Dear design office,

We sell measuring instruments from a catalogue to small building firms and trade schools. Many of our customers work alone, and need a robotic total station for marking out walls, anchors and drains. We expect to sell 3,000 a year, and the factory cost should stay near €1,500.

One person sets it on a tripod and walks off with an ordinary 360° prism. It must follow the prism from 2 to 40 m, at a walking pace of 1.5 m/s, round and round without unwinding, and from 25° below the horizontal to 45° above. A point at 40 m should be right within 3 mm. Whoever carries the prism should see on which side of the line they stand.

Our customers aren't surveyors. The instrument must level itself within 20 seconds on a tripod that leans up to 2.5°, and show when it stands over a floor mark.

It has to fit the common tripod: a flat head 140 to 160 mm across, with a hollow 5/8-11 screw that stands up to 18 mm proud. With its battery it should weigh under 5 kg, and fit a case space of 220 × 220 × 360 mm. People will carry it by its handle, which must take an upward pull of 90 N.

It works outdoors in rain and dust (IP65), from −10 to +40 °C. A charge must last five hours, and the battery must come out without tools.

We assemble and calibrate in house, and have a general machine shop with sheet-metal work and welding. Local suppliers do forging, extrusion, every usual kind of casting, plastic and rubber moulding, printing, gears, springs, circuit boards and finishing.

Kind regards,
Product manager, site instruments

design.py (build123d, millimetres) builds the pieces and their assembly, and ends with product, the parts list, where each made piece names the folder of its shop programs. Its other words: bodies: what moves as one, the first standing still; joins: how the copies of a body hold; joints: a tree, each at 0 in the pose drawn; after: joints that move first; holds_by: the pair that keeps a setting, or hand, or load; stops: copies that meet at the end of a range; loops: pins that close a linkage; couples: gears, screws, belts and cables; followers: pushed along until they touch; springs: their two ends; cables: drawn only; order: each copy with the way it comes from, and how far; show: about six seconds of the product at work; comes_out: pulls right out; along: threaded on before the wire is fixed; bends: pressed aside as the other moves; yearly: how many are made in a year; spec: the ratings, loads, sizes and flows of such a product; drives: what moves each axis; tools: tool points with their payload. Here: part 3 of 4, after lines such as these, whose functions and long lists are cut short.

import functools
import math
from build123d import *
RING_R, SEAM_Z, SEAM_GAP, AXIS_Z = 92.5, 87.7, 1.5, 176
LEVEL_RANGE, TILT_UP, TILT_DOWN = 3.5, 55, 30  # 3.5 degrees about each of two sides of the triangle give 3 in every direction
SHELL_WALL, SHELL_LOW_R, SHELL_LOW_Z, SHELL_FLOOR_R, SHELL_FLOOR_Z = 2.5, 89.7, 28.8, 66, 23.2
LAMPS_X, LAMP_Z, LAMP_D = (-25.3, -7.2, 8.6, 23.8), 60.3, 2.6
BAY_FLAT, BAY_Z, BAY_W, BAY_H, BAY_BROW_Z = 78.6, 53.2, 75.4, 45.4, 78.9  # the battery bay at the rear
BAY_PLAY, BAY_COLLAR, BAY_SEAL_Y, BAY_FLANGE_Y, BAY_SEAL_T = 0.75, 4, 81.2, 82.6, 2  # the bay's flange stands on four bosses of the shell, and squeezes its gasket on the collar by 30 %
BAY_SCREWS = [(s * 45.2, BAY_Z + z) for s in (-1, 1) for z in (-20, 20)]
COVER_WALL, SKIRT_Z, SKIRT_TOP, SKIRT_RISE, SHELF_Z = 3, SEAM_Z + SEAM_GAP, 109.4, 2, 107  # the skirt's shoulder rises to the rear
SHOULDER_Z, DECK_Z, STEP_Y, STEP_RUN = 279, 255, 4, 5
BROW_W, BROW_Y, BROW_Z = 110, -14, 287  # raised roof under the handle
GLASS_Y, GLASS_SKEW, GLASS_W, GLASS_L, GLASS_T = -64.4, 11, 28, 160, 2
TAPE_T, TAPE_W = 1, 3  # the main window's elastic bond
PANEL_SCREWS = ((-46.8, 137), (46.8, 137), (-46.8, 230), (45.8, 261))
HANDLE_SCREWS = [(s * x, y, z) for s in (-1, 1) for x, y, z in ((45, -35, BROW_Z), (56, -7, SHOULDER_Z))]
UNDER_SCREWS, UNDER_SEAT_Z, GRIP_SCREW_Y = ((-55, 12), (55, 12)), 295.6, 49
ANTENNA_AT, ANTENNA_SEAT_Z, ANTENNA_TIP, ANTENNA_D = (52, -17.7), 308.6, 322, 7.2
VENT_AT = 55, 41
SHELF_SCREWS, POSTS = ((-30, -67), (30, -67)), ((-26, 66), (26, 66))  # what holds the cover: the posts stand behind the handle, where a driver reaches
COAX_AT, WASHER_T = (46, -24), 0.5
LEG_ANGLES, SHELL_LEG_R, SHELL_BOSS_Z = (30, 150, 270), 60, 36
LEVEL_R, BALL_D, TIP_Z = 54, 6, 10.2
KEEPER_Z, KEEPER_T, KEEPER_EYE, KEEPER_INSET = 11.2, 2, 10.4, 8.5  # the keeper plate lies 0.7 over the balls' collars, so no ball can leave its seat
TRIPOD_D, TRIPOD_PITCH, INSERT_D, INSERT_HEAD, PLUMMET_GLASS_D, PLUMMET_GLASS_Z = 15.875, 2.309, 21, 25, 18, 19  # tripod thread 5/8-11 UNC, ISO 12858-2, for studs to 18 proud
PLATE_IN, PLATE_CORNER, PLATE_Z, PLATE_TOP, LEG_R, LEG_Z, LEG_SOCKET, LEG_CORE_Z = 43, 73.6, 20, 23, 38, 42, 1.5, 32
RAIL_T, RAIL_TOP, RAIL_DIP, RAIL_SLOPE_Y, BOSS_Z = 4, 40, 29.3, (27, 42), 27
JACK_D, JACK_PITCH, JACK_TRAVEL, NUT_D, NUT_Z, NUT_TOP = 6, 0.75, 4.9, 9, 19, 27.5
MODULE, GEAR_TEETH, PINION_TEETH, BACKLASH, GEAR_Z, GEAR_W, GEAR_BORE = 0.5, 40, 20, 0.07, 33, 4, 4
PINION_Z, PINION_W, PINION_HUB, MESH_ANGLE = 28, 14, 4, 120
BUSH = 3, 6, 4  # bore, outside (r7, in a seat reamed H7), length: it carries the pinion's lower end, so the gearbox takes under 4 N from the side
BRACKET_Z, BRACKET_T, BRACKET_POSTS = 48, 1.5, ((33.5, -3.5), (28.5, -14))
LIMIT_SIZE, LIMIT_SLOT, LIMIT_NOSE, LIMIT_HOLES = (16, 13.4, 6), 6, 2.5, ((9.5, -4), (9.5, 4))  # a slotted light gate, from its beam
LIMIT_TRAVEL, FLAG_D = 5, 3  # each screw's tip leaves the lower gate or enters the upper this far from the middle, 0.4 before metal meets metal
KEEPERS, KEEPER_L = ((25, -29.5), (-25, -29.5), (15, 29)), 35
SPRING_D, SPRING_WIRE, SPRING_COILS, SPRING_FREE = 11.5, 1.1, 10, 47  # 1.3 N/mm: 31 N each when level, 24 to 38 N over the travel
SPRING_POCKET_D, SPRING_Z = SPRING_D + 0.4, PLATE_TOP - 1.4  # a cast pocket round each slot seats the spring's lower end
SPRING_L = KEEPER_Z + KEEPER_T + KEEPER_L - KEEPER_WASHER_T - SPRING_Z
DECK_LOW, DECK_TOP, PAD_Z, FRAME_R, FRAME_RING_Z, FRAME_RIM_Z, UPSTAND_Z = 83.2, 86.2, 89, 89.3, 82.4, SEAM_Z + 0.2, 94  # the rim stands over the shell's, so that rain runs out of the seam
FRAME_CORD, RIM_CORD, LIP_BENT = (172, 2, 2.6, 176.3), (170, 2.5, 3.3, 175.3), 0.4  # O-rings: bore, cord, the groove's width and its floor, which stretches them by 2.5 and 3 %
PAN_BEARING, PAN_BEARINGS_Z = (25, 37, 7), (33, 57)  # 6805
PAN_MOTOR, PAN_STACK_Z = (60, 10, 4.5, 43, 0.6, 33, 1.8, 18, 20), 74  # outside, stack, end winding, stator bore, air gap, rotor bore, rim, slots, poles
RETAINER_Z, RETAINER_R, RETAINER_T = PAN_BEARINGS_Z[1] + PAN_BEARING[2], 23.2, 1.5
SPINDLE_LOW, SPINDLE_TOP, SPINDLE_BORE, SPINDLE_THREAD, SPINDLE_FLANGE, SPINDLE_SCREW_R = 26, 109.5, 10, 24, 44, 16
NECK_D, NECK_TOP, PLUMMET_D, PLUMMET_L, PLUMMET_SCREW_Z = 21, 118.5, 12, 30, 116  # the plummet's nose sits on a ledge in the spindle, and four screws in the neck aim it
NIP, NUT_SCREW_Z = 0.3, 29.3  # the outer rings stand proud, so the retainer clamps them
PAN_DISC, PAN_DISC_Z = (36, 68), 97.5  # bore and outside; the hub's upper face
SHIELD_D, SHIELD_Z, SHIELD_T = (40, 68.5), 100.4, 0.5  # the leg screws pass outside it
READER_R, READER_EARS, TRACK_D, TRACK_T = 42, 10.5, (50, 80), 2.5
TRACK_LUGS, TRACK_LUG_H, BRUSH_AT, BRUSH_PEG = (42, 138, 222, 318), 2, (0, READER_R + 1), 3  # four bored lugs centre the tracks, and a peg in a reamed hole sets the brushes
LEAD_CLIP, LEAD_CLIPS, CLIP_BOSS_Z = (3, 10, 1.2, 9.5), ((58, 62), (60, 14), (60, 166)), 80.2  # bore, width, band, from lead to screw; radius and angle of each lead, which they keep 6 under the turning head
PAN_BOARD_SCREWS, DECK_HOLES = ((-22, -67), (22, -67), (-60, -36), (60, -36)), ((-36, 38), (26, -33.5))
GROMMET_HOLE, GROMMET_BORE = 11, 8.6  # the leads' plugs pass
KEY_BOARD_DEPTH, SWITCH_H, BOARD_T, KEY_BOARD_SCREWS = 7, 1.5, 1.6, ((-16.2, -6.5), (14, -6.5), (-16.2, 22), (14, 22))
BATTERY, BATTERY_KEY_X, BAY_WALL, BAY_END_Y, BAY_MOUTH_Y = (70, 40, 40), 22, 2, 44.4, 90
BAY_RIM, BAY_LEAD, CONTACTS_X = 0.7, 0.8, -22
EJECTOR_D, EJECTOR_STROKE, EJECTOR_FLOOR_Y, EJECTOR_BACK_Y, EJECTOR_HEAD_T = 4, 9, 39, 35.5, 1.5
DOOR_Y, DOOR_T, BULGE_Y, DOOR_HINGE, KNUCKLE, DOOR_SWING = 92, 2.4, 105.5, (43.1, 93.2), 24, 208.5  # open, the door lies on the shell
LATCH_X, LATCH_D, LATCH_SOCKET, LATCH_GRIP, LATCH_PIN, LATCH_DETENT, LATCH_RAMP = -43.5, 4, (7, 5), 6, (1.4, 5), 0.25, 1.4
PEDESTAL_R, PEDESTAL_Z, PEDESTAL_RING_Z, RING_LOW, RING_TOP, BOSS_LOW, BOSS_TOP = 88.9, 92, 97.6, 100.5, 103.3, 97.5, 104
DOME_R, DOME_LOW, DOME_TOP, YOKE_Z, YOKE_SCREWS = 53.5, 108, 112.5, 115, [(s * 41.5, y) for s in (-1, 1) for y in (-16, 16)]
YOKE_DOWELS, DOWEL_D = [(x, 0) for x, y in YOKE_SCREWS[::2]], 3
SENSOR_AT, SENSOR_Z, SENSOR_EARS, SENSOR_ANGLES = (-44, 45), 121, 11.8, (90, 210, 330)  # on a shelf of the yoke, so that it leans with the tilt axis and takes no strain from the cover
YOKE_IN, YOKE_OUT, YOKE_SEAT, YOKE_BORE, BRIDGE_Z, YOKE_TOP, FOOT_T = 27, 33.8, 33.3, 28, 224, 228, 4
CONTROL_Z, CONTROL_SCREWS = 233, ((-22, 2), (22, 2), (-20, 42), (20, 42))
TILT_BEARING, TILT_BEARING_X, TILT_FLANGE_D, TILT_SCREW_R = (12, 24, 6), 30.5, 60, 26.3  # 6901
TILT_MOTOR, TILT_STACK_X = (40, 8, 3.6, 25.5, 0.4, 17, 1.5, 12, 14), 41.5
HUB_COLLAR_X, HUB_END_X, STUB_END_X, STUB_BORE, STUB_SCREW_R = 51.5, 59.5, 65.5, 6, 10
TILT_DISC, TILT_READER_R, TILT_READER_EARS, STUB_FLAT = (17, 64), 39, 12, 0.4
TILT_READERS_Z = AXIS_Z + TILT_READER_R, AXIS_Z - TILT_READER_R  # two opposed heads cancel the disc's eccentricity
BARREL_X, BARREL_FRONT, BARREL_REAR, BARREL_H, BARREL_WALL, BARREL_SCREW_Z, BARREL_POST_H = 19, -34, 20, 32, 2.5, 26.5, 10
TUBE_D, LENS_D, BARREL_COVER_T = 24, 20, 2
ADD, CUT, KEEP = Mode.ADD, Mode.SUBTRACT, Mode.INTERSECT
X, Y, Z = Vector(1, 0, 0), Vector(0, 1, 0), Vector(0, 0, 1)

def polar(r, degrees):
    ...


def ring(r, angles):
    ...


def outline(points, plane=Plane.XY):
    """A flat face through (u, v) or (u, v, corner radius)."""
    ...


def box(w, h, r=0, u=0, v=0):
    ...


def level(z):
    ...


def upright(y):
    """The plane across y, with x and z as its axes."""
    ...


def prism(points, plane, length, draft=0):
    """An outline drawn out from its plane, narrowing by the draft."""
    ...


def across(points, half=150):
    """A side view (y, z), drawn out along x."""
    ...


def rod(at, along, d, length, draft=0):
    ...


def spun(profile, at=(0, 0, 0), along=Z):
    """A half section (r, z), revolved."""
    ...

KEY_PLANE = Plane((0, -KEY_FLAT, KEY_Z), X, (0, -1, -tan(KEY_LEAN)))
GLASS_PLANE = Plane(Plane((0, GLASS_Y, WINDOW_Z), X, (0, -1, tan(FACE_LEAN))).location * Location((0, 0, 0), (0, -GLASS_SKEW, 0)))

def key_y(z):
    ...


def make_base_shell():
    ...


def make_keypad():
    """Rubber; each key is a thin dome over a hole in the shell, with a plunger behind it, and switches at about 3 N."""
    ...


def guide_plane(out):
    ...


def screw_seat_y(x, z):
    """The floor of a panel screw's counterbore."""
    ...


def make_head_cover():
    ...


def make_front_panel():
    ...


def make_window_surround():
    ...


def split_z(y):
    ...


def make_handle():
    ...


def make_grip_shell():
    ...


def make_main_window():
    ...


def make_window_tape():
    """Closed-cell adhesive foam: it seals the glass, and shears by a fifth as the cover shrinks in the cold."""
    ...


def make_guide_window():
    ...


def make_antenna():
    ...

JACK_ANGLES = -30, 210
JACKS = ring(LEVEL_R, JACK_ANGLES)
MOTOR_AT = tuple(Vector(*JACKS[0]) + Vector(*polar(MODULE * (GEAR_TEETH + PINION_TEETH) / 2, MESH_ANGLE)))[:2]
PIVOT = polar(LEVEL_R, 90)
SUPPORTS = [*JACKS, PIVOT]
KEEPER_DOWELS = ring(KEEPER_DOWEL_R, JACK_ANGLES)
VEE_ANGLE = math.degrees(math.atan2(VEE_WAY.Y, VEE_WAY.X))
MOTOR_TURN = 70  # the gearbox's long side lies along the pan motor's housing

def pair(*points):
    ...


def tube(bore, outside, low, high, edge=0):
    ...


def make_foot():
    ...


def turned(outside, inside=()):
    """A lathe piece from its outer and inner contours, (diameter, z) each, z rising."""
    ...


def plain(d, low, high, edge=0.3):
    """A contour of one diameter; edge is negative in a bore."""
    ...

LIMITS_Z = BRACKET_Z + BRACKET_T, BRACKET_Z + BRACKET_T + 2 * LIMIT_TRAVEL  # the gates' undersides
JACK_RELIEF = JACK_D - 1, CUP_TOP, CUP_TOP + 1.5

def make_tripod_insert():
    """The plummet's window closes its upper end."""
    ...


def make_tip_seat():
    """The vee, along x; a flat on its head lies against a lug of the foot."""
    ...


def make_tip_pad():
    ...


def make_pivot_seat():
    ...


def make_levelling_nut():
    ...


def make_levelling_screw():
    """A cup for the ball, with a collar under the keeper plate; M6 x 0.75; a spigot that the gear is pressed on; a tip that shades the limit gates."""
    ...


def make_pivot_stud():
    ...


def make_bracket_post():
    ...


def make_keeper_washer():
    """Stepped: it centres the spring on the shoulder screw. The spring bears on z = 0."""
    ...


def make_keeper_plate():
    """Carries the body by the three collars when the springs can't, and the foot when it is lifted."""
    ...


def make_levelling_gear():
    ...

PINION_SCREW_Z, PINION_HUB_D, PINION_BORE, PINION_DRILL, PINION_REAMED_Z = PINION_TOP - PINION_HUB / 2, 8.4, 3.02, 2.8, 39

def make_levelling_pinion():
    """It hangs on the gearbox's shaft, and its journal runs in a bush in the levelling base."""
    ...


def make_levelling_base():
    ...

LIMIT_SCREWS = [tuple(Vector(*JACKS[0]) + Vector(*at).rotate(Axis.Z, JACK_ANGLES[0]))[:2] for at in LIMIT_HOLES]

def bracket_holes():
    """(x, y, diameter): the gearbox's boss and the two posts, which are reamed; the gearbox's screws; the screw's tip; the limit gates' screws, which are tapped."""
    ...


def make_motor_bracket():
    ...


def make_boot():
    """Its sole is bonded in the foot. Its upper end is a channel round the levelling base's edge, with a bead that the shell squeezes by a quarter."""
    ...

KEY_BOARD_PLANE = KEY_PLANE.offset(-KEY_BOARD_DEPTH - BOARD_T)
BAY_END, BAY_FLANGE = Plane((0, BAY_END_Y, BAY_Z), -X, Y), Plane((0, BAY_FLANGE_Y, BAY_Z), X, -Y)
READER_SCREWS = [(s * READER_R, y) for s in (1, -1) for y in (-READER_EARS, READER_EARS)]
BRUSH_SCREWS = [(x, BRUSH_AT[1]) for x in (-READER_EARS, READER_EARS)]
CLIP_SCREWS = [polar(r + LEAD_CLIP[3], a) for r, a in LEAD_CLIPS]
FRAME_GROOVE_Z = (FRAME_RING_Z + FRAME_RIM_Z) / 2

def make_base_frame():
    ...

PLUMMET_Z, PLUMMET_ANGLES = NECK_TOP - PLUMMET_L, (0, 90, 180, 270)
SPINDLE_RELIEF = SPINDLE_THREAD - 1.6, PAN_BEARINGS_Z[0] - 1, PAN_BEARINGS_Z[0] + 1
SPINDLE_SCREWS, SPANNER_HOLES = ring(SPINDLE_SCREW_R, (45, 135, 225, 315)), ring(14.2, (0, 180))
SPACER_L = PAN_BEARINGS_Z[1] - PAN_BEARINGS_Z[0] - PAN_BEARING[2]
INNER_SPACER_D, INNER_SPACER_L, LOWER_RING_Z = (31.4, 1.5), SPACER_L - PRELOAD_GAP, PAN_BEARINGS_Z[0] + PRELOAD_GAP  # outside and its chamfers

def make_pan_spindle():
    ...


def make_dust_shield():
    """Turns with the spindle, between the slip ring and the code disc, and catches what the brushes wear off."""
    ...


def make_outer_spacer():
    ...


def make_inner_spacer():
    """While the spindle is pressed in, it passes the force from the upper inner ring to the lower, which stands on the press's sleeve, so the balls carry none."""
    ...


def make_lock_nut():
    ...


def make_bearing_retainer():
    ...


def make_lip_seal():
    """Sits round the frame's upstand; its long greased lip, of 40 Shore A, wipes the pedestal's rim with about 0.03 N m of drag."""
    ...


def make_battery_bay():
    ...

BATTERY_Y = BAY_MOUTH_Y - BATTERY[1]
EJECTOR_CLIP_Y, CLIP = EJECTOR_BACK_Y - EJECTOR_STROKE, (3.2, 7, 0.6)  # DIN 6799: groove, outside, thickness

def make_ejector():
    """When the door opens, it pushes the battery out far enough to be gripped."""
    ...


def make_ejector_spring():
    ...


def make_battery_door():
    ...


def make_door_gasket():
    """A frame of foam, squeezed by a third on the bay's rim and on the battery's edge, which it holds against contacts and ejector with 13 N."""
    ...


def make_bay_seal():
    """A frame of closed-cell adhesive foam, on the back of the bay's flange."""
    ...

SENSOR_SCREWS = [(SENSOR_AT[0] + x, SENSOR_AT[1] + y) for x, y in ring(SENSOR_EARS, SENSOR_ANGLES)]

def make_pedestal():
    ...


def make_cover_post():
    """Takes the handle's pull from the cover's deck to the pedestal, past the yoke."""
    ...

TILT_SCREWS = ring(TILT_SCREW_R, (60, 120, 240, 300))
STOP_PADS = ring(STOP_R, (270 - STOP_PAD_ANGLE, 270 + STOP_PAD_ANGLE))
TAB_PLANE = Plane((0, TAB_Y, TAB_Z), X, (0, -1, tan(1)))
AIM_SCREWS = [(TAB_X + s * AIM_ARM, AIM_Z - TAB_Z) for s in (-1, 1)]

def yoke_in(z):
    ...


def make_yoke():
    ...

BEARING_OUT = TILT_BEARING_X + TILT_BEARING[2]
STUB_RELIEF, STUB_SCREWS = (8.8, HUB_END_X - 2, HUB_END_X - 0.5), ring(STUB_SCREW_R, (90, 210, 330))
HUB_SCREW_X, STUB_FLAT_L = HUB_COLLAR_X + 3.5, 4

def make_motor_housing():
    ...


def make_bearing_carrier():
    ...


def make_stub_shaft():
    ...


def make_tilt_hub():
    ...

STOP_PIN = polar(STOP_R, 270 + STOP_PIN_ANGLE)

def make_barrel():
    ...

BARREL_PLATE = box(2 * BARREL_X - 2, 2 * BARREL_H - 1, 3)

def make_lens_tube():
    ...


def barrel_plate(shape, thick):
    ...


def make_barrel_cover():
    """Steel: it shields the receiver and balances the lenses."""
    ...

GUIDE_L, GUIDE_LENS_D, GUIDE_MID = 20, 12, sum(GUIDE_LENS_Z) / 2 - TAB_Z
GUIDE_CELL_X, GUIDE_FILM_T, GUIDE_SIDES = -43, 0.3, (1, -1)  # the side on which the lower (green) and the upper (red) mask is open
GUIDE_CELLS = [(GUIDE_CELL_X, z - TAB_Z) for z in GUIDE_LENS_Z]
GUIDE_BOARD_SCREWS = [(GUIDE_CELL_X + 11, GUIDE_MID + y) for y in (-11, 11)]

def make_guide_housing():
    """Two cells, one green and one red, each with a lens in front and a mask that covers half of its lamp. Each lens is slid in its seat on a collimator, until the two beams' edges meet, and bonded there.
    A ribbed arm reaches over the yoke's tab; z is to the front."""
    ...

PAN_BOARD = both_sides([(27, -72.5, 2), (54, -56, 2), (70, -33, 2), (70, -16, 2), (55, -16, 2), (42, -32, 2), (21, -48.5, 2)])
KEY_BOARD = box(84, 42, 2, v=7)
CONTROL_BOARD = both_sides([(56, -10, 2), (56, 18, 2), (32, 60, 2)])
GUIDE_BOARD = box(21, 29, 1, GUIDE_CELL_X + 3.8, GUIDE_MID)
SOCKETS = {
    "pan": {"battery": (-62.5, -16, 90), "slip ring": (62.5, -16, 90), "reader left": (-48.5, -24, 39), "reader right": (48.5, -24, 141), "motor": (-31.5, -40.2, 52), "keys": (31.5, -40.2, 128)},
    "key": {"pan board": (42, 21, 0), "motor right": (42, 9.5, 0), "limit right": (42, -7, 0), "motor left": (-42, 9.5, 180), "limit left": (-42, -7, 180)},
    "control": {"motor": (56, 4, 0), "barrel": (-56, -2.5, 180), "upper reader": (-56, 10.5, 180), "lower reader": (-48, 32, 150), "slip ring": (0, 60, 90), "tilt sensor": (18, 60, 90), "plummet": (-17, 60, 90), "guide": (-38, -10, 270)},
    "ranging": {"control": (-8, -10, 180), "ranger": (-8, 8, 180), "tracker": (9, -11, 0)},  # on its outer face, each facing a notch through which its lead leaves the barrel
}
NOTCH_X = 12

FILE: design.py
def notch(name, wide):
    """In the ranging board's edge, in front of a socket."""
    x, y, _ = SOCKETS["ranging"][name]
    s = math.copysign(1, x)
    return [(s * u, y + s * v * wide / 2, 1) for u, v in ((BARREL_X - 1, -1), (NOTCH_X, -1), (NOTCH_X, 1), (BARREL_X - 1, 1))]


RANGING_BOARD = [*BARREL_PLATE[:2], *notch("tracker", 11), *BARREL_PLATE[2:], *notch("ranger", 5), *notch("control", 5)]


def bare_board(shape, holes, d=3.2):
    with BuildPart() as board:
        extrude(outline(shape), BOARD_T, dir=Z)
        add([rod((*at, 0), Z, d, BOARD_T) for at in holes], mode=CUT)
    return board.part


def make_pan_board():
    return bare_board(PAN_BOARD, PAN_BOARD_SCREWS)


def make_key_board():
    return bare_board(KEY_BOARD, KEY_BOARD_SCREWS)


def make_control_board():
    return bare_board(CONTROL_BOARD, CONTROL_SCREWS)


def make_ranging_board():
    return barrel_plate(RANGING_BOARD, BOARD_T)


def make_guide_board():
    return bare_board(GUIDE_BOARD, GUIDE_BOARD_SCREWS, 2.4)


# ---- Bought pieces
@functools.cache
def screw(kind, d, length):
    """Cap, button, pan, tapping or set screw; the head bears on z = 0."""
    across_head, high = {"cap": (1.5 * d + 1 - 0.25 * (d < 3) - 0.15 * (d < 2), d), "button": (1.9 * d, 0.55 * d), "pan": (1.87 * d + 0.2 * (d < 2), 0.8 * d), "tapping": (1.89 * d, 0.8 * d), "set": (d, 0)}[kind]
    tip = 0.8 * d if kind == "tapping" else 0.12 * d
    with BuildPart() as piece:
        head = [(across_head / 2, 0), (across_head / 2, high, high * (0.1 if kind == "cap" else 0.55))] if high else []
        add(spun([(0, -length), (d / 2 - min(tip, 0.4 * d), -length), (d / 2, tip - length), (d / 2, 0), *head, (0, high)]))
        with BuildSketch(level(high)):
            if kind in ("pan", "tapping"):
                Rectangle(d, d / 5)
                Rectangle(d / 5, d)
            else:
                RegularPolygon(d * {"cap": 0.41, "button": 0.31, "set": 0.22}[kind], 6, major_radius=False)
        extrude(amount=-0.4 * d, mode=CUT)
    return piece.part


@functools.cache
def sleeve(bore, outside, low, high, edge=0):
    with BuildPart() as piece:
        add(tube(bore, outside, low, high, edge))
    return piece.part


def sealing_washer(d):
    return sleeve(d, 2 * d, 0, WASHER_T)


@functools.cache
def pin(d, length):
    return turned(plain(d, 0, length, d / 12))


@functools.cache
def hexagon(flats, high, bore):
    with BuildPart() as nut:
        with BuildSketch():
            RegularPolygon(flats / 2, 6, major_radius=False)
            Circle(bore / 2, mode=CUT)
        extrude(amount=high)
    return nut.part


@functools.cache
def standoff(length, depth, m=3, pitch=0.5, stud=6, flats=5.5):
    up, down = (Align.CENTER, Align.CENTER, Align.MIN), (Align.CENTER, Align.CENTER, Align.MAX)
    with BuildPart() as post:
        Cylinder(0.59 * flats, length, align=up)
        chamfer(post.edges().filter_by(GeomType.CIRCLE), 0.08 * flats)
        with BuildSketch():
            RegularPolygon(flats / 2, 6, major_radius=False, rotation=30)
        extrude(amount=length, mode=KEEP)
        with Locations((0, 0, length)):
            Cylinder(m / 2, depth, align=down, mode=CUT)
        Cylinder(m / 2 - 0.65 * pitch, 1.5 * pitch, align=down)  # undercut
        with Locations((0, 0, -1.5 * pitch)):
            Cylinder(m / 2, stud - 1.5 * pitch, align=down)
        chamfer(post.edges().group_by(Axis.Z)[0], 0.6 * pitch)
    return post.part


def bearing_ring(size, outer):
    bore, outside, wide = size
    race = bore + 0.32 * (outside - bore)
    return sleeve(race + 0.5, outside, 0, wide, 0.3) if outer else sleeve(bore, race, 0, wide, 0.3)


def o_ring(size):
    """As it lies in its groove."""
    _, d, _, floor = size
    with BuildPart() as cord:
        Torus((floor + d) / 2, d / 2)
    return cord.part


def motor_stack(size):
    outside, stack, _, bore, *_, slots, _ = size
    with BuildPart() as piece:
        add(tube(bore, outside, 0, stack))
        with Locations((0, 0, stack / 2)), PolarLocations(bore / 2, slots):
            Box(2.4, 1.2, stack, mode=CUT)
    return piece.part


def motor_windings(size):
    outside, stack, tall, bore, _, _, rim, slots, _ = size
    mid = (outside - 2 * rim + bore + 2.6) / 4
    with BuildPart() as piece:
        add([tube(bore + 2.6, outside - 2 * rim, z, z + tall, 0.8) for z in (-tall, stack)])
        with Locations((0, 0, -tall), (0, 0, stack + tall)), PolarLocations(mid, slots):
            Box(9, 0.8, tall * 1.5, mode=CUT)
        add([rod((*polar(mid, 180 + (k + 0.5) * 360 / slots), stack + 1), Z, 1.2, tall + 0.5) for k in (-1, 0, 1)])  # the three phases
    return piece.part


def motor_rotor(size):
    _, stack, _, bore, gap, shaft, *_, poles = size
    with BuildPart() as piece:
        add(tube(shaft, bore - 2 * gap, -2, stack + 2))
        with Locations((0, 0, stack / 2)), PolarLocations(bore / 2 - gap, poles):
            Box(4, 0.5, stack + 4, mode=CUT)
    return piece.part


N20_W, N20_H, N20_GEARS, N20_CAN, N20_BACK, N20_ENCODER = 12, 10, 9, 15, 32, 12
N20_SHAFT, N20_FLAT, N20_SHAFT_L, N20_BOSS, N20_BOSS_H, N20_APART = 3, 2.5, 10, 4, 0.8, 9


def make_n20_motor():
    end = -N20_GEARS - N20_CAN
    top = Align.CENTER, Align.CENTER, Align.MAX
    with BuildPart() as motor:
        Box(N20_W, N20_H, 1.5, align=top)  # front plate
        with Locations((0, 0, -N20_GEARS + 1)):
            Box(N20_W, N20_H, 1, align=top)
        with Locations((N20_W / 2 - 1.1, 1.1 - N20_H / 2, -0.5), (1.1 - N20_W / 2, N20_H / 2 - 1.1, -0.5)):
            Cylinder(1, N20_GEARS - 1, align=top)  # posts between the plates
        with Locations((-1.8, -1.8, 0.8 - N20_GEARS)):
            Cylinder(2.9, 3.2, align=(Align.CENTER, Align.CENTER, Align.MIN))  # a middle gear
        Cylinder(N20_BOSS / 2, N20_BOSS_H, align=(Align.CENTER, Align.CENTER, Align.MIN))
        Cylinder(N20_SHAFT / 2 + 0.03, 4, mode=Mode.SUBTRACT)
        with Locations((-N20_APART / 2, 0, 0), (N20_APART / 2, 0, 0)):
            Cylinder(0.8, 4, mode=Mode.SUBTRACT)
        with BuildSketch(Plane.XY.offset(-N20_GEARS)):
            Circle(N20_W / 2)
            Rectangle(N20_W + 1, N20_H, mode=Mode.INTERSECT)
        extrude(amount=-N20_CAN)
        with Locations((0, 0, end)):
            Cylinder(2.5, 1, align=top)  # rear bearing
        with Locations((-4, 0, end), (4, 0, end)):
            Box(0.4, 1.8, 3, align=top)  # terminals
        if N20_ENCODER:
            with Locations((0, 0, end - 2)):
                Box(N20_ENCODER, N20_H, 1, align=top)
                Cylinder(0.5, 4, align=top)
            with Locations((0, 0, -N20_BACK)):
                Cylinder(3.8, 3, align=(Align.CENTER, Align.CENTER, Align.MIN))  # magnet on the motor's rear shaft
    return motor.part


def make_n20_shaft():
    with BuildPart() as shaft:
        with Locations((0, 0, -4.5)):
            Cylinder(N20_SHAFT / 2, N20_SHAFT_L + 4.5, align=(Align.CENTER, Align.CENTER, Align.MIN))
        with Locations((0, N20_FLAT - N20_SHAFT / 2, N20_BOSS_H + 0.2)):
            Box(N20_SHAFT, N20_SHAFT, N20_SHAFT_L, align=(Align.CENTER, Align.MIN, Align.MIN), mode=Mode.SUBTRACT)
        with BuildSketch(Plane.XY.offset(-4.5)):
            Circle(3.3)
            with PolarLocations(3.5, 22):
                Rectangle(0.9, 0.5)  # teeth of the last gear
        extrude(amount=2.8)
    return shaft.part


def make_grommet():
    grip = DECK_TOP - DECK_LOW
    waist, rim = GROMMET_HOLE + 0.1, GROMMET_HOLE + 3
    return turned([(rim, -1.2), (rim, 0), (waist, 0), (waist, grip), (rim, grip), (rim, grip + 1.2)], plain(GROMMET_BORE, -1.2, grip + 1.2, -0.6))


def make_lead_clip():
    """A P-clip, screwed shut; the lead lies along y."""
    bore, wide, band, reach = LEAD_CLIP
    eye = (0, -wide / 2, bore / 2 + band)
    with BuildPart() as clip:
        add([rod(eye, Y, bore + 2 * band, wide), prism([(0, -wide / 2), (reach + 5, -wide / 2, 4), (reach + 5, wide / 2, 4), (0, wide / 2)], Plane.XY, 2 * band)])
        add([rod(eye, Y, bore, wide), rod((reach, 0, 0), Z, 4.4, 2 * band)], mode=CUT)
    return clip.part


def make_stub_nut():
    with BuildPart() as nut:
        add(turned([(13.5, 0), (18, 1.3), (18, 4)], [(10, 0), (10, 4)]))
        with PolarLocations(9, 4):
            Box(4, 3, 10, mode=CUT)
    return nut.part


def make_limit_sensor():
    """A fork, open toward -x; its beam crosses the slot at x = 0, half way up."""
    length, width, high = LIMIT_SIZE
    with BuildPart() as sensor:
        add(prism(box(length, width, 0.5, length / 2 - LIMIT_NOSE), Plane.XY, high))
        add([prism(box(2 * LIMIT_SLOT, LIMIT_SLOT, u=-LIMIT_NOSE), Plane.XY, high), *[rod((*at, 0), Z, 3.2, high) for at in LIMIT_HOLES]], mode=CUT)
    return sensor.part


def make_keeper_screw():
    with BuildPart() as keeper:
        add(turned([(4.2, -9.5), (5, -9), (5, -2.4), (3.86, -2.4), (3.86, 0), (6, 0), (6, KEEPER_L), (10, KEEPER_L), (10, KEEPER_L + 4.5)]))
        with BuildSketch(level(KEEPER_L + 4.5)):
            RegularPolygon(1.5, 6, major_radius=False)
        extrude(amount=-2.4, mode=CUT)
    return keeper.part


def make_keeper_spring():
    return sleeve(SPRING_D - 2 * SPRING_WIRE, SPRING_D, 0, SPRING_L)


def code_disc(size):
    """A glass disc on its steel hub, under z = 0."""
    bore, outside = size
    return turned([(bore + 7, -5), (bore + 7, -3.5), (outside, -3.5), (outside, -1.5), (bore + 7, -1.5), (bore + 7, 0)], [(bore, -5), (bore, 0)])


def read_head(reach, slot_z, ears):
    """A fork over the disc's rim, open toward -x, on two ears."""
    with BuildPart() as head:
        add([prism(box(reach + 5, 12, 1, 2.5 - reach / 2), level(0), slot_z + 4.5), prism(box(7, 2 * ears + 7, 3), level(0), 3)])
        add([prism(box(reach, 14, u=-5.5 - reach / 2), level(slot_z - 1.7), 3.4), prism(box(reach, 14, u=-5.5 - reach / 2), level(0), slot_z - 4.5)], mode=CUT)
        add([rod((0, s * ears, 0), Z, 3.3, 3) for s in (-1, 1)], mode=CUT)
    return head.part


def make_slip_tracks():
    with BuildPart() as tracks:
        add(tube(*TRACK_D, -TRACK_T + 0.2, 0, 0.3))
        add([tube(d, d + 3, -TRACK_T, -1) for d in range(TRACK_D[0] + 3, TRACK_D[1] - 3, 4)])
    return tracks.part


def make_slip_brushes():
    high = DOME_LOW - TRACK_T - PAD_Z
    with BuildPart() as block:
        add([prism(box(7, 12, 1), level(0), high - 1), prism(box(7, 2 * READER_EARS + 7, 3), level(0), 3), prism(box(18, 10, 1, -8.5), level(high - 3.6), 2.6)])
        add([prism(box(1, 6, u=(d + 1.5) / 2 - BRUSH_AT[1]), level(high - 1.5), 1.45) for d in range(TRACK_D[0] + 3, TRACK_D[1] - 3, 4)])
        add(turned(plain(BRUSH_PEG - 0.02, -3, 1)))
        add([rod((0, s * READER_EARS, 0), Z, 3.3, 3) for s in (-1, 1)], mode=CUT)
    return block.part


def make_tilt_sensor():
    with BuildPart() as sensor:
        add([rod((0, 0, 0), Z, 17, 20), rod((0, 0, 20), Z, 10, 3)])
        add([prism(box(9, 6.4, 3, SENSOR_EARS - 1.6), Plane.XY, 3).rotate(Axis.Z, a) for a in SENSOR_ANGLES])
        add([rod((*at, 0), Z, 3.3, 3) for at in ring(SENSOR_EARS, SENSOR_ANGLES)], mode=CUT)
    return sensor.part


def make_battery():
    with BuildPart() as battery:
        with BuildSketch():
            RectangleRounded(BATTERY[0], BATTERY[2], 3)
            with Locations((BATTERY_KEY_X, BATTERY[2] / 2)):
                Rectangle(3, 4.4, mode=CUT)
        extrude(amount=BATTERY[1])
    return battery.part


def make_battery_contacts():
    with BuildPart() as contacts:
        add([prism(box(22, 14, 1), Plane.XY, 3), prism(box(9, 4), Plane.XY, -3)])  # behind it, the socket for the lead
        add([prism(box(3, 8, u=x), level(3), 0.6) for x in (-7, 0, 7)])
    return contacts.part


def make_optics_block():
    """Its long spigot slides in the lens tube; it is focused and turned upright on a collimator before the adhesive cures."""
    with BuildPart() as optics:
        add([prism(box(20, 24, 1), level(-45), 20.5), rod((0, 0, -24.5), Z, 17.97, 16.5)])
    return optics.part


def lens(d, rim, sag):
    with BuildPart() as glass:
        with BuildSketch(Plane.XZ):
            with BuildLine():
                Polyline((0, rim + sag), (0, 0), (d / 2, 0), (d / 2, rim))
                RadiusArc((d / 2, rim), (0, rim + sag), -(d * d / 4 + sag * sag) / (2 * sag))
            make_face()
        revolve(axis=Axis.Z)
    return glass.part


def make_ball():
    with BuildPart() as ball:
        Sphere(BALL_D / 2)
    return ball.part


def make_clip():
    with BuildPart() as clip:
        add(tube(CLIP[0], CLIP[1], 0, CLIP[2]))
        add(prism(box(4, 0.85 * CLIP[0], u=2), Plane.XY, CLIP[2]), mode=CUT)
    return clip.part


LATCH_CLIP_Z = -DOOR_T - 0.1 - CLIP[2]


def make_door_latch():
    """A quarter-turn stud with a wing; its head bears on z = 0, and its cross pin lies along y."""
    d, length = LATCH_PIN
    with BuildPart() as stud:
        add(turned([(2.2, -8.2), (3, -7.8), (3, LATCH_CLIP_Z - 0.8), (LATCH_D, LATCH_CLIP_Z - 0.8), (LATCH_D, 0), (9, 0), (9, 1.6)]))
        add(tube(CLIP[0], LATCH_D + 1, LATCH_CLIP_Z, LATCH_CLIP_Z + CLIP[2] + 0.05), mode=CUT)
        add([rod((0, -length / 2, -LATCH_GRIP - d / 2), Y, d, length), across([(-4.5, 1), (4.5, 1), (7, 3.5, 1), (7, 9, 2.5), (-7, 9, 2.5), (-7, 3.5, 1)], 1.2)])
    return stud.part


def make_latch_socket():
    """The cross pin goes in through a slot along x. Turned, it climbs two ramps, which draw the door onto its gasket, and the gasket pulls it into a notch beside the stops."""
    (outside, depth), (d, length), face = LATCH_SOCKET, LATCH_PIN, BAY_MOUTH_Y - DOOR_Y - DOOR_T
    crest, r = -LATCH_GRIP - LATCH_DETENT, length / 2 + 0.45
    with BuildPart() as room:
        add([prism(box(2 * r, 2 * r), level(crest), -2.4), rod((0, -r, -LATCH_GRIP - d / 2), Y, d + 0.02, 2 * r)])
        add([prism([(-0.6, crest), (-2.2, crest + LATCH_RAMP), (-r, crest + LATCH_RAMP), (-r, crest)], upright(0), -r).rotate(Axis.Z, a) for a in (0, 180)])
        add(rod((0, 0, face), -Z, 2 * r, depth), mode=KEEP)
        add([prism(box(4, 4, u=s * (2.02 + d / 2), v=s * (2.02 + d / 2)), level(-LATCH_GRIP), -3) for s in (-1, 1)], mode=CUT)
        add([rod((0, 0, face), -Z, 3.8, face - crest + 2.4), prism(box(2 * r, d + 0.6, 0.5), level(face), crest - face)])
    with BuildPart() as socket:
        add(rod((0, 0, face), -Z, outside, depth))
        add(room.part, mode=CUT)
    return socket.part


# ---- Where the pieces stand
def on(at, out=Z, x=None):
    out = Vector(out)
    return Plane(Vector(at), x_dir=x or (Y if abs(out.X) > 0.9 else X - out * out.X), z_dir=out).location


def upon(spots, z, out=Z):
    return [on((*at, z), out) for at in spots]


SIDES = (1, -1)
AXLE = {s: on((0, 0, AXIS_Z), X * s, Y * s) for s in SIDES}  # along the tilt axis, to the right and to the left
SIGHT = on((0, BARREL_FRONT, AXIS_Z), -Y, X)
BARREL_BACK = on((0, BARREL_REAR, AXIS_Z), Y, X)
GUIDE = TAB_PLANE.location
MOTORS, MESH = pair(MOTOR_AT), (MESH_ANGLE, 180 - MESH_ANGLE)
MOTOR_Z = BRACKET_Z + BRACKET_T
PINIONS = [Location((*at, 0), a + 180) for at, a in zip(MOTORS, MESH)]
PAN_STATOR = Location((0, 0, PAN_STACK_Z), 50)
TILT_STATOR = AXLE[1] * Location((0, 0, TILT_STACK_X), 255)
BAY_FLOOR = BAY_END.offset(BAY_WALL)
EJECTOR_AT, LATCH_AT = on((0, 0, BAY_Z), Y), on((LATCH_X, DOOR_Y + DOOR_T, BAY_Z), Y)
GRIP_SEAT_Z = split_z(GRIP_SCREW_Y) - 3
PANEL_SEATS = [Vector(x, screw_seat_y(x, z), z) for x, z in PANEL_SCREWS]
FLIP = Rot(180, 0, 0)

if __name__ == "__main__":
    assembly = Compound(children=[
        make_foot(),  # Foot-1
        make_tripod_insert(),  # Tripod insert-1
        Location((*JACKS[0], 0), VEE_ANGLE) * make_tip_seat(),  # Tip seat-1
        Pos(*JACKS[1]) * make_tip_pad(),  # Tip pad-1
        Pos(*PIVOT) * make_pivot_seat(),  # Pivot seat-1
        Pos(*PIVOT) * make_pivot_stud(),  # Pivot stud-1
        *[p * make_ball() for p in upon(SUPPORTS, TIP_Z)],  # Tip ball
        *[p * pin(DOWEL_D, 10) for p in upon(KEEPER_DOWELS, KEEPER_Z + KEEPER_T - 10)],  # Keeper dowel
        Pos(0, 0, KEEPER_Z) * make_keeper_plate(),  # Keeper plate-1
        make_boot(),  # Boot-1
        make_levelling_base(),  # Levelling base-1
        Pos(0, 0, PLUMMET_GLASS_Z) * turned(plain(PLUMMET_GLASS_D, 0, 1, 0.1)),  # Plummet window-1
        *[p * make_levelling_nut() for p in upon(JACKS, 0)],  # Levelling nut
        *[p * sleeve(*BUSH[:2], 0, BUSH[2], 0.2) for p in upon(MOTORS, BOSS_Z - BUSH[2])],  # Pinion bush
        *[p * make_levelling_screw() for p in upon(JACKS, 0)],  # Levelling screw
        *[Location((*at, 0), a + 180 / GEAR_TEETH) * make_levelling_gear() for at, a in zip(JACKS, MESH)],  # Levelling gear
        *[p * make_levelling_pinion() for p in PINIONS],  # Levelling pinion
        *[p * on((0, 4, PINION_SCREW_Z), Y) * screw("set", 2, 3) for p in PINIONS],  # Pinion screw
        *[Location((*at, MOTOR_Z), s * MOTOR_TURN) * FLIP * make_n20_motor() for at, s in zip(MOTORS, SIDES)],  # Levelling motor
        *[p * Location((0, 0, MOTOR_Z), 180) * FLIP * make_n20_shaft() for p in PINIONS],  # Levelling motor shaft
        *[p * screw("pan", 1.6, 3) for p in upon(pair(*[h[:2] for h in bracket_holes()[3:5]]), BRACKET_Z, -Z)],  # Gearbox screw
        *[p * make_motor_bracket() for p in (Pos(0, 0, BRACKET_Z), Pos(0, 0, MOTOR_Z) * Rot(0, 180, 0))],  # Motor bracket
        *[p * make_bracket_post() for p in upon(pair(*BRACKET_POSTS), 0)],  # Bracket post
        *[p * screw("button", 3, 6) for p in upon(pair(*BRACKET_POSTS), MOTOR_Z)],  # Bracket screw
        *[Location((*at, z), a) * make_limit_sensor() for at, a in zip(JACKS, JACK_ANGLES) for z in LIMITS_Z],  # Limit sensor
        *[p * sleeve(3.2, 6, LIMIT_SIZE[2], 2 * LIMIT_TRAVEL) for p in upon(pair(*LIMIT_SCREWS), LIMITS_Z[0])],  # Limit spacer
        *[p * screw("pan", 3, 20) for p in upon(pair(*LIMIT_SCREWS), LIMITS_Z[1] + LIMIT_SIZE[2])],  # Limit screw
        *[p * make_keeper_spring() for p in upon(KEEPERS, SPRING_Z)],  # Keeper spring
        *[p * make_keeper_washer() for p in upon(KEEPERS, SPRING_Z + SPRING_L)],  # Keeper washer
        *[p * make_keeper_screw() for p in upon(KEEPERS, KEEPER_Z + KEEPER_T)],  # Keeper screw
        make_base_frame(),  # Base frame-1
        *[p * screw("cap", 4, 10) for p in upon(ring(LEG_R, LEG_ANGLES), LEG_Z + 3)],  # Leg screw
        *[Pos(0, 0, z) * bearing_ring(PAN_BEARING, False) for z in (LOWER_RING_Z, PAN_BEARINGS_Z[1])],  # Pan bearing inner
        *[Pos(0, 0, z) * bearing_ring(PAN_BEARING, True) for z in PAN_BEARINGS_Z],  # Pan bearing outer
        Pos(0, 0, PAN_BEARINGS_Z[1] - SPACER_L) * make_outer_spacer(),  # Outer spacer-1
        Pos(0, 0, PAN_BEARINGS_Z[1] - INNER_SPACER_L) * make_inner_spacer(),  # Inner spacer-1
        Pos(0, 0, RETAINER_Z) * make_bearing_retainer(),  # Bearing retainer-1
        *[p * screw("pan", 3, 6) for p in upon(ring(RETAINER_R, LEG_ANGLES), RETAINER_Z + RETAINER_T)],  # Retainer screw
        PAN_STATOR * motor_stack(PAN_MOTOR),  # Pan stator-1
        PAN_STATOR * motor_windings(PAN_MOTOR),  # Pan windings-1
        PAN_STATOR * motor_rotor(PAN_MOTOR),  # Pan rotor-1
        make_pan_spindle(),  # Pan spindle-1
        make_lock_nut(),  # Lock nut-1
        on((0, SPINDLE_THREAD / 2 + 4, NUT_SCREW_Z), Y) * screw("set", 3, 4),  # Nut screw-1
        Pos(0, 0, PLUMMET_Z) * pin(PLUMMET_D, PLUMMET_L),  # Plummet laser-1
        *[on((*polar(PLUMMET_D / 2 + 4, a), PLUMMET_SCREW_Z), polar(1, a), Z) * screw("set", 3, 4) for a in PLUMMET_ANGLES],  # Plummet screw
        Pos(0, 0, SHIELD_Z) * make_dust_shield(),  # Dust shield-1
        Pos(0, 0, PAN_DISC_Z) * code_disc(PAN_DISC),  # Pan disc-1
        *[Location((s * READER_R, 0, PAD_Z), 90 - 90 * s) * read_head(13, PAN_DISC_Z - 2.5 - PAD_Z, READER_EARS) for s in SIDES],  # Pan read head
        Location((*BRUSH_AT, PAD_Z), 90) * make_slip_brushes(),  # Slip ring brushes-1
        *[p * screw("cap", 3, 8) for p in upon((*READER_SCREWS, *BRUSH_SCREWS), PAD_Z + 3)],  # Deck screw
        *[p * make_grommet() for p in upon(DECK_HOLES, DECK_LOW)],  # Grommet
        Pos(0, 0, PAD_Z) * make_pan_board(),  # Pan board-1
        *[p * screw("pan", 3, 6) for p in upon(PAN_BOARD_SCREWS, PAD_Z + BOARD_T)],  # Pan board screw
        *[Location((*polar(r, a), DECK_TOP), a) * make_lead_clip() for r, a in LEAD_CLIPS],  # Lead clip
        *[p * screw("button", 4, 8) for p in upon(CLIP_SCREWS, DECK_TOP + 2 * LEAD_CLIP[2])],  # Clip screw
        KEY_BOARD_PLANE.location * make_key_board(),  # Key board-1
        *[KEY_BOARD_PLANE.location * p * screw("pan", 3, 6) for p in upon(KEY_BOARD_SCREWS, BOARD_T)],  # Key board screw
        Pos(0, 0, FRAME_GROOVE_Z) * o_ring(FRAME_CORD),  # Frame seal-1
        make_lip_seal(),  # Lip seal-1
        make_base_shell(),  # Base shell-1
        *[p * sealing_washer(3) for p in upon(ring(SHELL_LEG_R, LEG_ANGLES), SHELL_BOSS_Z - SHELL_WALL, -Z)],  # Shell washer
        *[p * screw("pan", 3, 8) for p in upon(ring(SHELL_LEG_R, LEG_ANGLES), SHELL_BOSS_Z - SHELL_WALL - WASHER_T, -Z)],  # Shell screw
        make_keypad(),  # Keypad-1
        *[on((x, key_y(LAMP_Z) + 0.1, LAMP_Z), Y) * pin(LAMP_D - 0.04, 5.5) for x in LAMPS_X],  # Light pipe
        make_battery_bay(),  # Battery bay-1
        BAY_FLANGE.location * make_bay_seal(),  # Bay seal-1
        BAY_FLOOR.location * Pos(-CONTACTS_X, 0) * make_battery_contacts(),  # Battery contacts-1
        EJECTOR_AT * make_ejector(),  # Ejector-1
        EJECTOR_AT * Pos(0, 0, EJECTOR_FLOOR_Y) * make_ejector_spring(),  # Ejector spring-1
        EJECTOR_AT * Pos(0, 0, EJECTOR_CLIP_Y - CLIP[2]) * make_clip(),  # Ejector clip-1
        *[on((x, BAY_FLANGE_Y, z), Y) * sleeve(3, 4, -4, 0) for x, z in BAY_SCREWS],  # Bay insert
        *[on((x, BAY_FLANGE_Y + 2, z), Y) * screw("button", 3, 6) for x, z in BAY_SCREWS],  # Bay screw
        on((0, BATTERY_Y, BAY_Z - 0.3), Y, X) * make_battery(),  # Battery-1
        make_battery_door(),  # Battery door-1
        on((0, DOOR_Y, BAY_Z), -Y, X) * make_door_gasket(),  # Door gasket-1

        *[on((*DOOR_HINGE, BAY_Z + s * (KNUCKLE / 2 - 6)), Z * s) * pin(2, 10) for s in SIDES],  # Door pin
        LATCH_AT * make_latch_socket(),  # Latch socket-1
        LATCH_AT * make_door_latch(),  # Door latch-1
        LATCH_AT * Pos(0, 0, LATCH_CLIP_Z) * make_clip(),  # Latch clip-1
        make_pedestal(),  # Pedestal-1
        Pos(0, 0, DOME_LOW) * make_slip_tracks(),  # Slip ring tracks-1
        Pos(0, 0, PEDESTAL_RING_Z) * o_ring(RIM_CORD),  # Rim seal-1
        *[p * screw("cap", 3, 8) for p in upon(SPINDLE_SCREWS, DOME_TOP)],  # Spindle screw
        Pos(*SENSOR_AT, SENSOR_Z) * make_tilt_sensor(),  # Tilt sensor-1
        *[p * screw("cap", 3, 8) for p in upon(SENSOR_SCREWS, SENSOR_Z + 3)],  # Sensor screw
        *[p * make_cover_post() for p in upon(POSTS, 0)],  # Cover post
        *[p * screw("button", 4, 14) for p in upon(POSTS, BOSS_LOW, -Z)],  # Post screw
        *[p * pin(DOWEL_D, 10) for p in upon(YOKE_DOWELS, YOKE_Z + FOOT_T - 10)],  # Yoke dowel
        make_yoke(),  # Yoke-1
        *[p * screw("cap", 4, 10) for p in upon(YOKE_SCREWS, YOKE_Z + FOOT_T)],  # Yoke screw
        *[on((yoke_in(AXIS_Z + z) - 0.06, y, AXIS_Z + z), -X) * turned([(2.2, -4), (2.7, -3.4), (2.7, 0), (6, 0), (6, 5)]) for y, z in STOP_PADS],  # Stop pad
        AXLE[1] * make_motor_housing(),  # Motor housing-1
        AXLE[-1] * make_bearing_carrier(),  # Bearing carrier-1
        *[AXLE[s] * p * screw("cap", 3, 8) for s in SIDES for p in upon(TILT_SCREWS, BEARING_OUT)],  # Carrier screw
        *[AXLE[s] * Pos(0, 0, TILT_BEARING_X) * bearing_ring(TILT_BEARING, False) for s in SIDES],  # Tilt bearing inner
        *[AXLE[s] * Pos(0, 0, TILT_BEARING_X) * bearing_ring(TILT_BEARING, True) for s in SIDES],  # Tilt bearing outer
        TILT_STATOR * motor_stack(TILT_MOTOR),  # Tilt stator-1
        TILT_STATOR * motor_windings(TILT_MOTOR),  # Tilt windings-1
        TILT_STATOR * motor_rotor(TILT_MOTOR),  # Tilt rotor-1
        *[AXLE[s] * make_stub_shaft() for s in SIDES],  # Stub shaft
        AXLE[-1] * turned([(STUB_BORE - 0.1, BARREL_X - 3), (STUB_BORE - 0.1, STUB_END_X), (8, STUB_END_X), (8, STUB_END_X + 0.8)], plain(STUB_BORE - 1.6, BARREL_X - 3, STUB_END_X + 0.8, -0.3)),  # Cable liner-1
        *[AXLE[s] * p * screw("cap", 2.5, 6) for s in SIDES for p in upon(STUB_SCREWS, BARREL_X + 3)],  # Stub screw
        *[AXLE[s] * make_tilt_hub() for s in SIDES],  # Tilt hub
        *[AXLE[s] * on((TILT_BEARING[0] / 2 - STUB_FLAT + 4, 0, HUB_SCREW_X), X) * screw("set", 3, 4) for s in SIDES],  # Hub screw
        *[AXLE[s] * Pos(0, 0, HUB_END_X) * make_stub_nut() for s in SIDES],  # Stub nut
        AXLE[-1] * Pos(0, 0, HUB_COLLAR_X) * code_disc(TILT_DISC),  # Tilt disc-1
        *[on((-YOKE_SEAT, 0, z), -X, Z * s) * read_head(13, HUB_COLLAR_X - 2.5 - YOKE_SEAT, TILT_READER_EARS) for z, s in zip(TILT_READERS_Z, SIDES)],  # Tilt read head
        *[on((-YOKE_SEAT - 3, s * TILT_READER_EARS, z), -X) * screw("cap", 3, 8) for z in TILT_READERS_Z for s in SIDES],  # Reader screw
        Pos(0, 0, AXIS_Z) * make_barrel(),  # Barrel-1
        AXLE[1] * Pos(*STOP_PIN, BARREL_X - 3.5) * pin(3, 10),  # Stop pin-1
        SIGHT * make_lens_tube(),  # Lens tube-1
        SIGHT * Pos(0, 0, -6) * lens(LENS_D, 5.6, 2.1),  # Objective-1
        SIGHT * make_optics_block(),  # Optics block-1
        BARREL_BACK * make_ranging_board(),  # Ranging board-1
        *[BARREL_BACK * Pos(0, s * BARREL_SCREW_Z, BOARD_T) * standoff(BARREL_POST_H, 5) for s in SIDES],  # Barrel post
        BARREL_BACK * Pos(0, 0, BOARD_T + BARREL_POST_H) * make_barrel_cover(),  # Barrel cover-1
        *[BARREL_BACK * Pos(0, s * BARREL_SCREW_Z, BOARD_T + BARREL_POST_H + BARREL_COVER_T) * screw("pan", 3, 6) for s in SIDES],  # Barrel screw
        Pos(0, 0, CONTROL_Z) * make_control_board(),  # Control board-1
        *[p * screw("pan", 3, 8) for p in upon(CONTROL_SCREWS, CONTROL_Z + BOARD_T)],  # Control board screw
        GUIDE * make_guide_housing(),  # Guide housing-1
        *[GUIDE * p * turned([(GUIDE_LENS_D, 0), (GUIDE_LENS_D, GUIDE_FILM_T)]) for p in upon(GUIDE_CELLS, GUIDE_L - 2)],  # Guide film
        *[GUIDE * p * lens(GUIDE_LENS_D, 1.6, 2.2) for p in upon(GUIDE_CELLS, GUIDE_L - 2 + GUIDE_FILM_T)],  # Guide lens
        GUIDE * Pos(0, 0, -BOARD_T) * make_guide_board(),  # Guide board-1
        *[GUIDE * p * screw("tapping", 2.2, 6.5) for p in upon(GUIDE_BOARD_SCREWS, -BOARD_T, -Z)],  # Guide board screw
        *[GUIDE * p * sleeve(3.2, 7, 0, WASHER_T) for p in upon(AIM_SCREWS, 3)],  # Guide washer
        *[GUIDE * p * screw("cap", 3, 8) for p in upon(AIM_SCREWS, 3 + WASHER_T)],  # Guide screw
        make_head_cover(),  # Head cover-1
        *[p * sealing_washer(3) for p in upon(SHELF_SCREWS, SHELF_Z)],  # Shelf washer
        *[p * screw("pan", 3, 8) for p in upon(SHELF_SCREWS, SHELF_Z + WASHER_T)],  # Shelf screw
        *[p * sealing_washer(4) for p in upon(POSTS, DECK_Z)],  # Cover washer
        *[p * screw("button", 4, 10) for p in upon(POSTS, DECK_Z + WASHER_T)],  # Cover screw
        Pos(*VENT_AT, DECK_Z) * turned([(5.95, -4), (5.95, 0), (11, 0), (11, 2), (9, 3)]),  # Vent-1
        Pos(*COAX_AT, BROW_Z - COVER_WALL) * turned([(7, -1.5), (7, 0), (4.1, 0), (4.1, COVER_WALL)], [(1.2, -1.5), (1.2, COVER_WALL)]),  # Antenna gland-1
        GLASS_PLANE.offset(-GLASS_T - TAPE_T).location * make_window_tape(),  # Window tape-1
        GLASS_PLANE.location * make_main_window(),  # Main window-1
        guide_plane(0.7).location * make_guide_window(),  # Guide window-1
        *[on(at + Y * 2, -Y) * sleeve(3, 4, -4, 0) for at in PANEL_SEATS],  # Panel insert
        make_handle(),  # Handle-1
        make_grip_shell(),  # Grip shell-1
        *[p * screw("tapping", 2.9, 9.5) for p in (*upon(UNDER_SCREWS, UNDER_SEAT_Z + 2), on((0, GRIP_SCREW_Y, GRIP_SEAT_Z), -Z))],  # Grip screw
        *[on((x, y, z - COVER_WALL), -Z) * sealing_washer(3) for x, y, z in HANDLE_SCREWS],  # Handle washer
        *[on((x, y, z - COVER_WALL - WASHER_T), -Z) * screw("tapping", 2.9, 9.5) for x, y, z in HANDLE_SCREWS],  # Handle screw
        Pos(*ANTENNA_AT, ANTENNA_SEAT_Z) * make_antenna(),  # Antenna-1
        Pos(*ANTENNA_AT, ANTENNA_SEAT_Z - 4.7) * hexagon(8, 2.7, 5),  # Antenna nut-1
        make_front_panel(),  # Front panel-1
        make_window_surround(),  # Window surround-1
        *[on(at, -Y) * screw("button", 3, 6) for at in PANEL_SEATS],  # Panel screw
    ])


# ---- The product
def made(folder, material, finish, *threads, **more):
    return {"folder": folder, "material": material, "finish": finish, **({"threads": list(threads)} if threads else {}), **more}


def bought(name, material=None, finish=None, grams=None, *threads):
    return {"bought": name, **{k: v for k, v in (("material", material), ("finish", finish), ("grams", grams), ("threads", list(threads))) if v}}


def thread(male, d, pitch, low, high, x=0):
    return {"male": male, "d": d, "pitch": pitch, "from": [x, 0, low], "to": [x, 0, high]}


def n(name, *which):
    """The copies of a piece: n("Leg screw", 3) all three, n("Deck screw", 5, 6) the fifth to the sixth."""
    first, last = (1, 1) if not which else (1, *which) if len(which) == 1 else which
    return [f"{name}-{k}" for k in range(first, last + 1)]


def one(*names, k=1):
    return [f"{name}-{k}" for name in names]


def put(copies, way=None, travel=30, **more):
    return {"put": copies, **({"from": list(way), "travel": travel} if way else {}), **more}


def group(name, way, travel, *steps):
    return [{"group": name, "steps": list(steps)}, put(["@" + name], way, travel)]


def socket(board, name, place, high=2):
    """The mouth of a socket, and the way out of it."""
    x, y, facing = SOCKETS[board][name]
    plane = Plane(place)
    at = plane.from_local_coords((x, y, BOARD_T + high))
    return at, plane.from_local_coords((x + polar(1, facing)[0], y + polar(1, facing)[1], BOARD_T + high)) - at


def out_of_barrel(name, high, bend):
    """A lead's way through its notch in the ranging board, and round into its socket."""
    at, way = socket("ranging", name, BARREL_BACK, high)
    x = way.X * (NOTCH_X + 2.8)
    return (x, at.Y - bend - 0.5, at.Z), (x - way.X * 0.3 * bend, at.Y - 0.3 * bend, at.Z), (at, way)


def clipped(k, way):
    """Where a lead enters and leaves a clip; way is 1 if it runs anticlockwise."""
    r, a = LEAD_CLIPS[k]
    return [Vector(r, way * y, DECK_TOP + LEAD_CLIP[0] / 2 + LEAD_CLIP[2]).rotate(Axis.Z, a) for y in (-8, -4, 4, 8)]


def cable(d, colour, bodies, start, *rest):
    """From (point, way out) through points to (point, way out); bodies: one name, or one for each point."""
    *between, end = rest
    points = [Vector(start[0]), *map(Vector, between), Vector(end[0])]
    ways = [Vector(start[1]), *[(b - p).normalized() + (p - a).normalized() for a, p, b in zip(points, points[1:], points[2:])], -Vector(end[1])]
    bodies = [bodies] * len(points) if isinstance(bodies, str) else bodies
    return {"d": d, "finish": colour + " plastic", "through": [[b, [round(v, 2) for v in p], [round(v, 3) for v in w.normalized()]] for b, p, w in zip(bodies, points, ways)]}


GREY, GREEN, DARK, BLACK = "#a3a4ab plastic", "#cdee3a plastic", "#3b3c3b plastic", "#1b1b1c plastic"
CAST, BAR, STAINLESS, SHEET, HARD, BRASS = "aluminium A380", "aluminium 6061-T6", "stainless steel 303", "stainless steel 304", "stainless steel 420", "brass C360"
PAN_KT, TILT_KT, RATED_A, PEAK_A = 0.2, 0.06, 0.6, 0.9  # 7.2 V drives 0.9 A through winding and shunt; seal, bearings and speeding up ask 0.08 N m of the pan motor
PAN_UNIT = f"frameless torque motor 60 x 10, bore 33, 7.2 V, 7 ohm, {PAN_KT} N m an ampere"
TILT_UNIT = f"frameless torque motor 40 x 8, bore 17, 7.2 V, 7 ohm, {TILT_KT} N m an ampere"
LEVEL_UNIT = "micro metal gear motor N20, 298:1, 6 V, 50 rpm, encoder"
SEALING_WASHER = bought("nylon sealing washer 3 x 6 x 0.5, grips its screw", "PA6", BLACK, 0.01)
SLIP_UNIT = "pancake slip ring 50 x 80, 6 ways, 2 A, gold on gold, brush block with a 3 mm peg"
PAN_AT, KEY_AT, CONTROL_AT = Pos(0, 0, PAD_Z), KEY_BOARD_PLANE.location, Pos(0, 0, CONTROL_Z)
HANDED = tuple(zip((1, 2), SIDES, ("right", "left")))
KEY_OUT = KEY_PLANE.z_dir
BATTERY_WAY = ((-21.5, 37, 52), (-25, 33, 46.5), (-34, 35, 44), (-43, 38, 47), (-44, 39, 58), (-39, 38, 69), (-36.3, 38, 78), (-36, 38, 85), (-37.6, 35.6, 89.4), (-46, 30, 89))  # with a loop to draw the bay out
AERIAL_WAY = ((41, 29, 245), (22, 48, 247), (-14, 52, 247), (-38, 34, 247), (-30, 10, 247), (0, 1, 250), (30, -6, 256), (44.6, -20, 268))  # with a loop to lift the cover off
LEVELLING = {"tilt": [-1.5 * LEVEL_RANGE, 1.5 * LEVEL_RANGE], "turn": [-LEVEL_RANGE, LEVEL_RANGE], "lean": [-0.5, 0.5]}  # about the vee's line, across it, and about the upright
JACK_TURN = 360 * JACK_TRAVEL / JACK_PITCH
# A screw lifts 70 N at most (weight 13, springs 52, boot 5) and asks 1.2 N mm a newton, 84 of its rated 108 N mm; at 0.31 mm/s it levels by 0.22 degrees a second.
MOTOR_TORQUE, MOTOR_PEAK, MOTOR_RPM, JACK_GAIN = 0.06, 0.09, 50, 0.9 * GEAR_TEETH / PINION_TEETH  # the driver holds the current to 0.17 A, so the gearbox never sees its stall

product = {
    "name": "Robotic layout total station",
    "yearly": 3000,
    "pieces": {
        "Foot": made("foot", CAST, "#191a1a paint"),
        "Tripod insert": made("tripod_insert", BRASS, "brass", thread(False, TRIPOD_D, TRIPOD_PITCH, 1.5, PLUMMET_GLASS_Z)),
        "Tip seat": made("tip_seat", HARD, "steel"),
        "Tip pad": made("tip_pad", HARD, "steel"),
        "Pivot seat": made("pivot_seat", HARD, "steel"),
        "Pivot stud": made("pivot_stud", STAINLESS, "stainless steel"),
        "Tip ball": bought("bearing ball 6 mm, stainless 440C, hardened 58 HRC, grade 10", "hardened stainless steel 440C", "steel", 0.9),
        "Keeper dowel": bought("ISO2338 3x10"),
        "Keeper plate": made("keeper_plate", SHEET, "stainless steel"),
        "Boot": made("boot", "rubber EPDM", "black rubber"),
        "Levelling base": made("levelling_base", CAST, "aluminium"),
        "Plummet window": bought("glass window 18 x 1, coated", "glass", "clear", 0.6),
        "Levelling nut": made("levelling_nut", "phosphor bronze", "bronze", thread(False, JACK_D, JACK_PITCH, NUT_Z, NUT_TOP)),
        "Levelling screw": made("levelling_screw", STAINLESS, "stainless steel", thread(True, JACK_D, JACK_PITCH, JACK_RELIEF[2], GEAR_Z)),
        "Levelling gear": made("levelling_gear", BRASS, "brass"),
        "Levelling pinion": made("levelling_pinion", STAINLESS, "stainless steel"),
        "Pinion screw": bought("ISO4026 M2x3"),
        "Pinion bush": bought("sintered bronze bush 3 x 6 x 4", "sintered bronze SINT-A50, oil-soaked", "bronze", 0.56),
        "Levelling motor": bought(LEVEL_UNIT, "steel", "zinc steel", 10.5, *[thread(False, 1.6, 0.35, 0, -1.5, x) for x in (-4.5, 4.5)]),
        "Levelling motor shaft": bought(LEVEL_UNIT, "steel", "steel", 1.5),
        "Gearbox screw": bought("ISO7045 M1.6x3"),
        "Motor bracket": made("motor_bracket", SHEET, "stainless steel"),
        "Bracket post": made("bracket_post", BRASS, "brass"),
        "Bracket screw": bought("ISO7380 M3x6"),
        "Limit sensor": bought("slotted photo-interrupter 13.4 x 16 x 6, slot 6, 5 to 24 V 0.1 W, open collector, with lead", "PBT", BLACK, 1.5),
        "Limit spacer": bought("round spacer 3.2 x 6 x 4, brass", "brass", "brass", 0.7),
        "Limit screw": bought("ISO7045 M3x20"),
        "Keeper spring": made("keeper_spring", "spring steel", "zinc steel"),
        "Keeper washer": made("keeper_washer", BRASS, "brass"),
        "Keeper screw": bought("shoulder screw 6 x 35, M5, 12.9", "alloy steel 12.9", "blackened steel", 11.5, thread(True, 5, 0.8, -2.4, -9.5)),
        "Base frame": made("base_frame", CAST, "#26282b paint"),
        "Leg screw": bought("ISO4762 M4x10"),
        "Pan bearing inner": bought("BEARING 6805"),
        "Pan bearing outer": bought("BEARING 6805"),
        "Outer spacer": made("outer_spacer", STAINLESS, "stainless steel"),
        "Inner spacer": made("inner_spacer", STAINLESS, "stainless steel"),
        "Bearing retainer": made("bearing_retainer", SHEET, "stainless steel"),
        "Retainer screw": bought("ISO7045 M3x6"),
        "Pan stator": bought(PAN_UNIT, "laminated silicon steel", "steel", 67.9),
        "Pan windings": bought(PAN_UNIT, "copper, potted", "copper", 70),
        "Pan rotor": bought(PAN_UNIT, "steel ring with neodymium magnets", "nickel", 53.6),
        "Pan spindle": made("pan_spindle", STAINLESS, "stainless steel", thread(True, SPINDLE_THREAD, 1, SPINDLE_LOW, SPINDLE_RELIEF[1])),
        "Lock nut": made("lock_nut", BRASS, "brass", thread(False, SPINDLE_THREAD, 1, SPINDLE_LOW + 0.5, LOWER_RING_Z)),
        "Nut screw": bought("set screw M3 x 4 with a brass tip", "stainless steel", "stainless steel", 0.15, thread(True, 3, 0.5, 0, -4)),
        "Plummet screw": bought("ISO4026 M3x4"),
        "Dust shield": made("dust_shield", "PC", BLACK),
        "Plummet laser": bought("laser plummet module 12 x 30, 635 nm, class 2, 3.3 V 0.1 W", "brass", "brass", 14),
        "Pan disc": bought("absolute glass code disc 68 on a steel hub, bore 36", "glass and steel", "chrome", 30),
        "Pan read head": bought("optical encoder read head, absolute, 3.3 V 0.1 W", "aluminium", BLACK, 9),
        "Slip ring brushes": bought(SLIP_UNIT, "PBT with gold wire", BLACK, 5),
        "Slip ring tracks": bought(SLIP_UNIT, "glass-epoxy with gold tracks", "gold", 18),
        "Deck screw": bought("ISO4762 M3x8"),
        "Grommet": bought("open rubber grommet for an 11 mm hole in a 3 mm wall, bore 8.6", "rubber CR", "black rubber", 0.5),
        "Pan board": made("pan_board", "FR4", "green"),
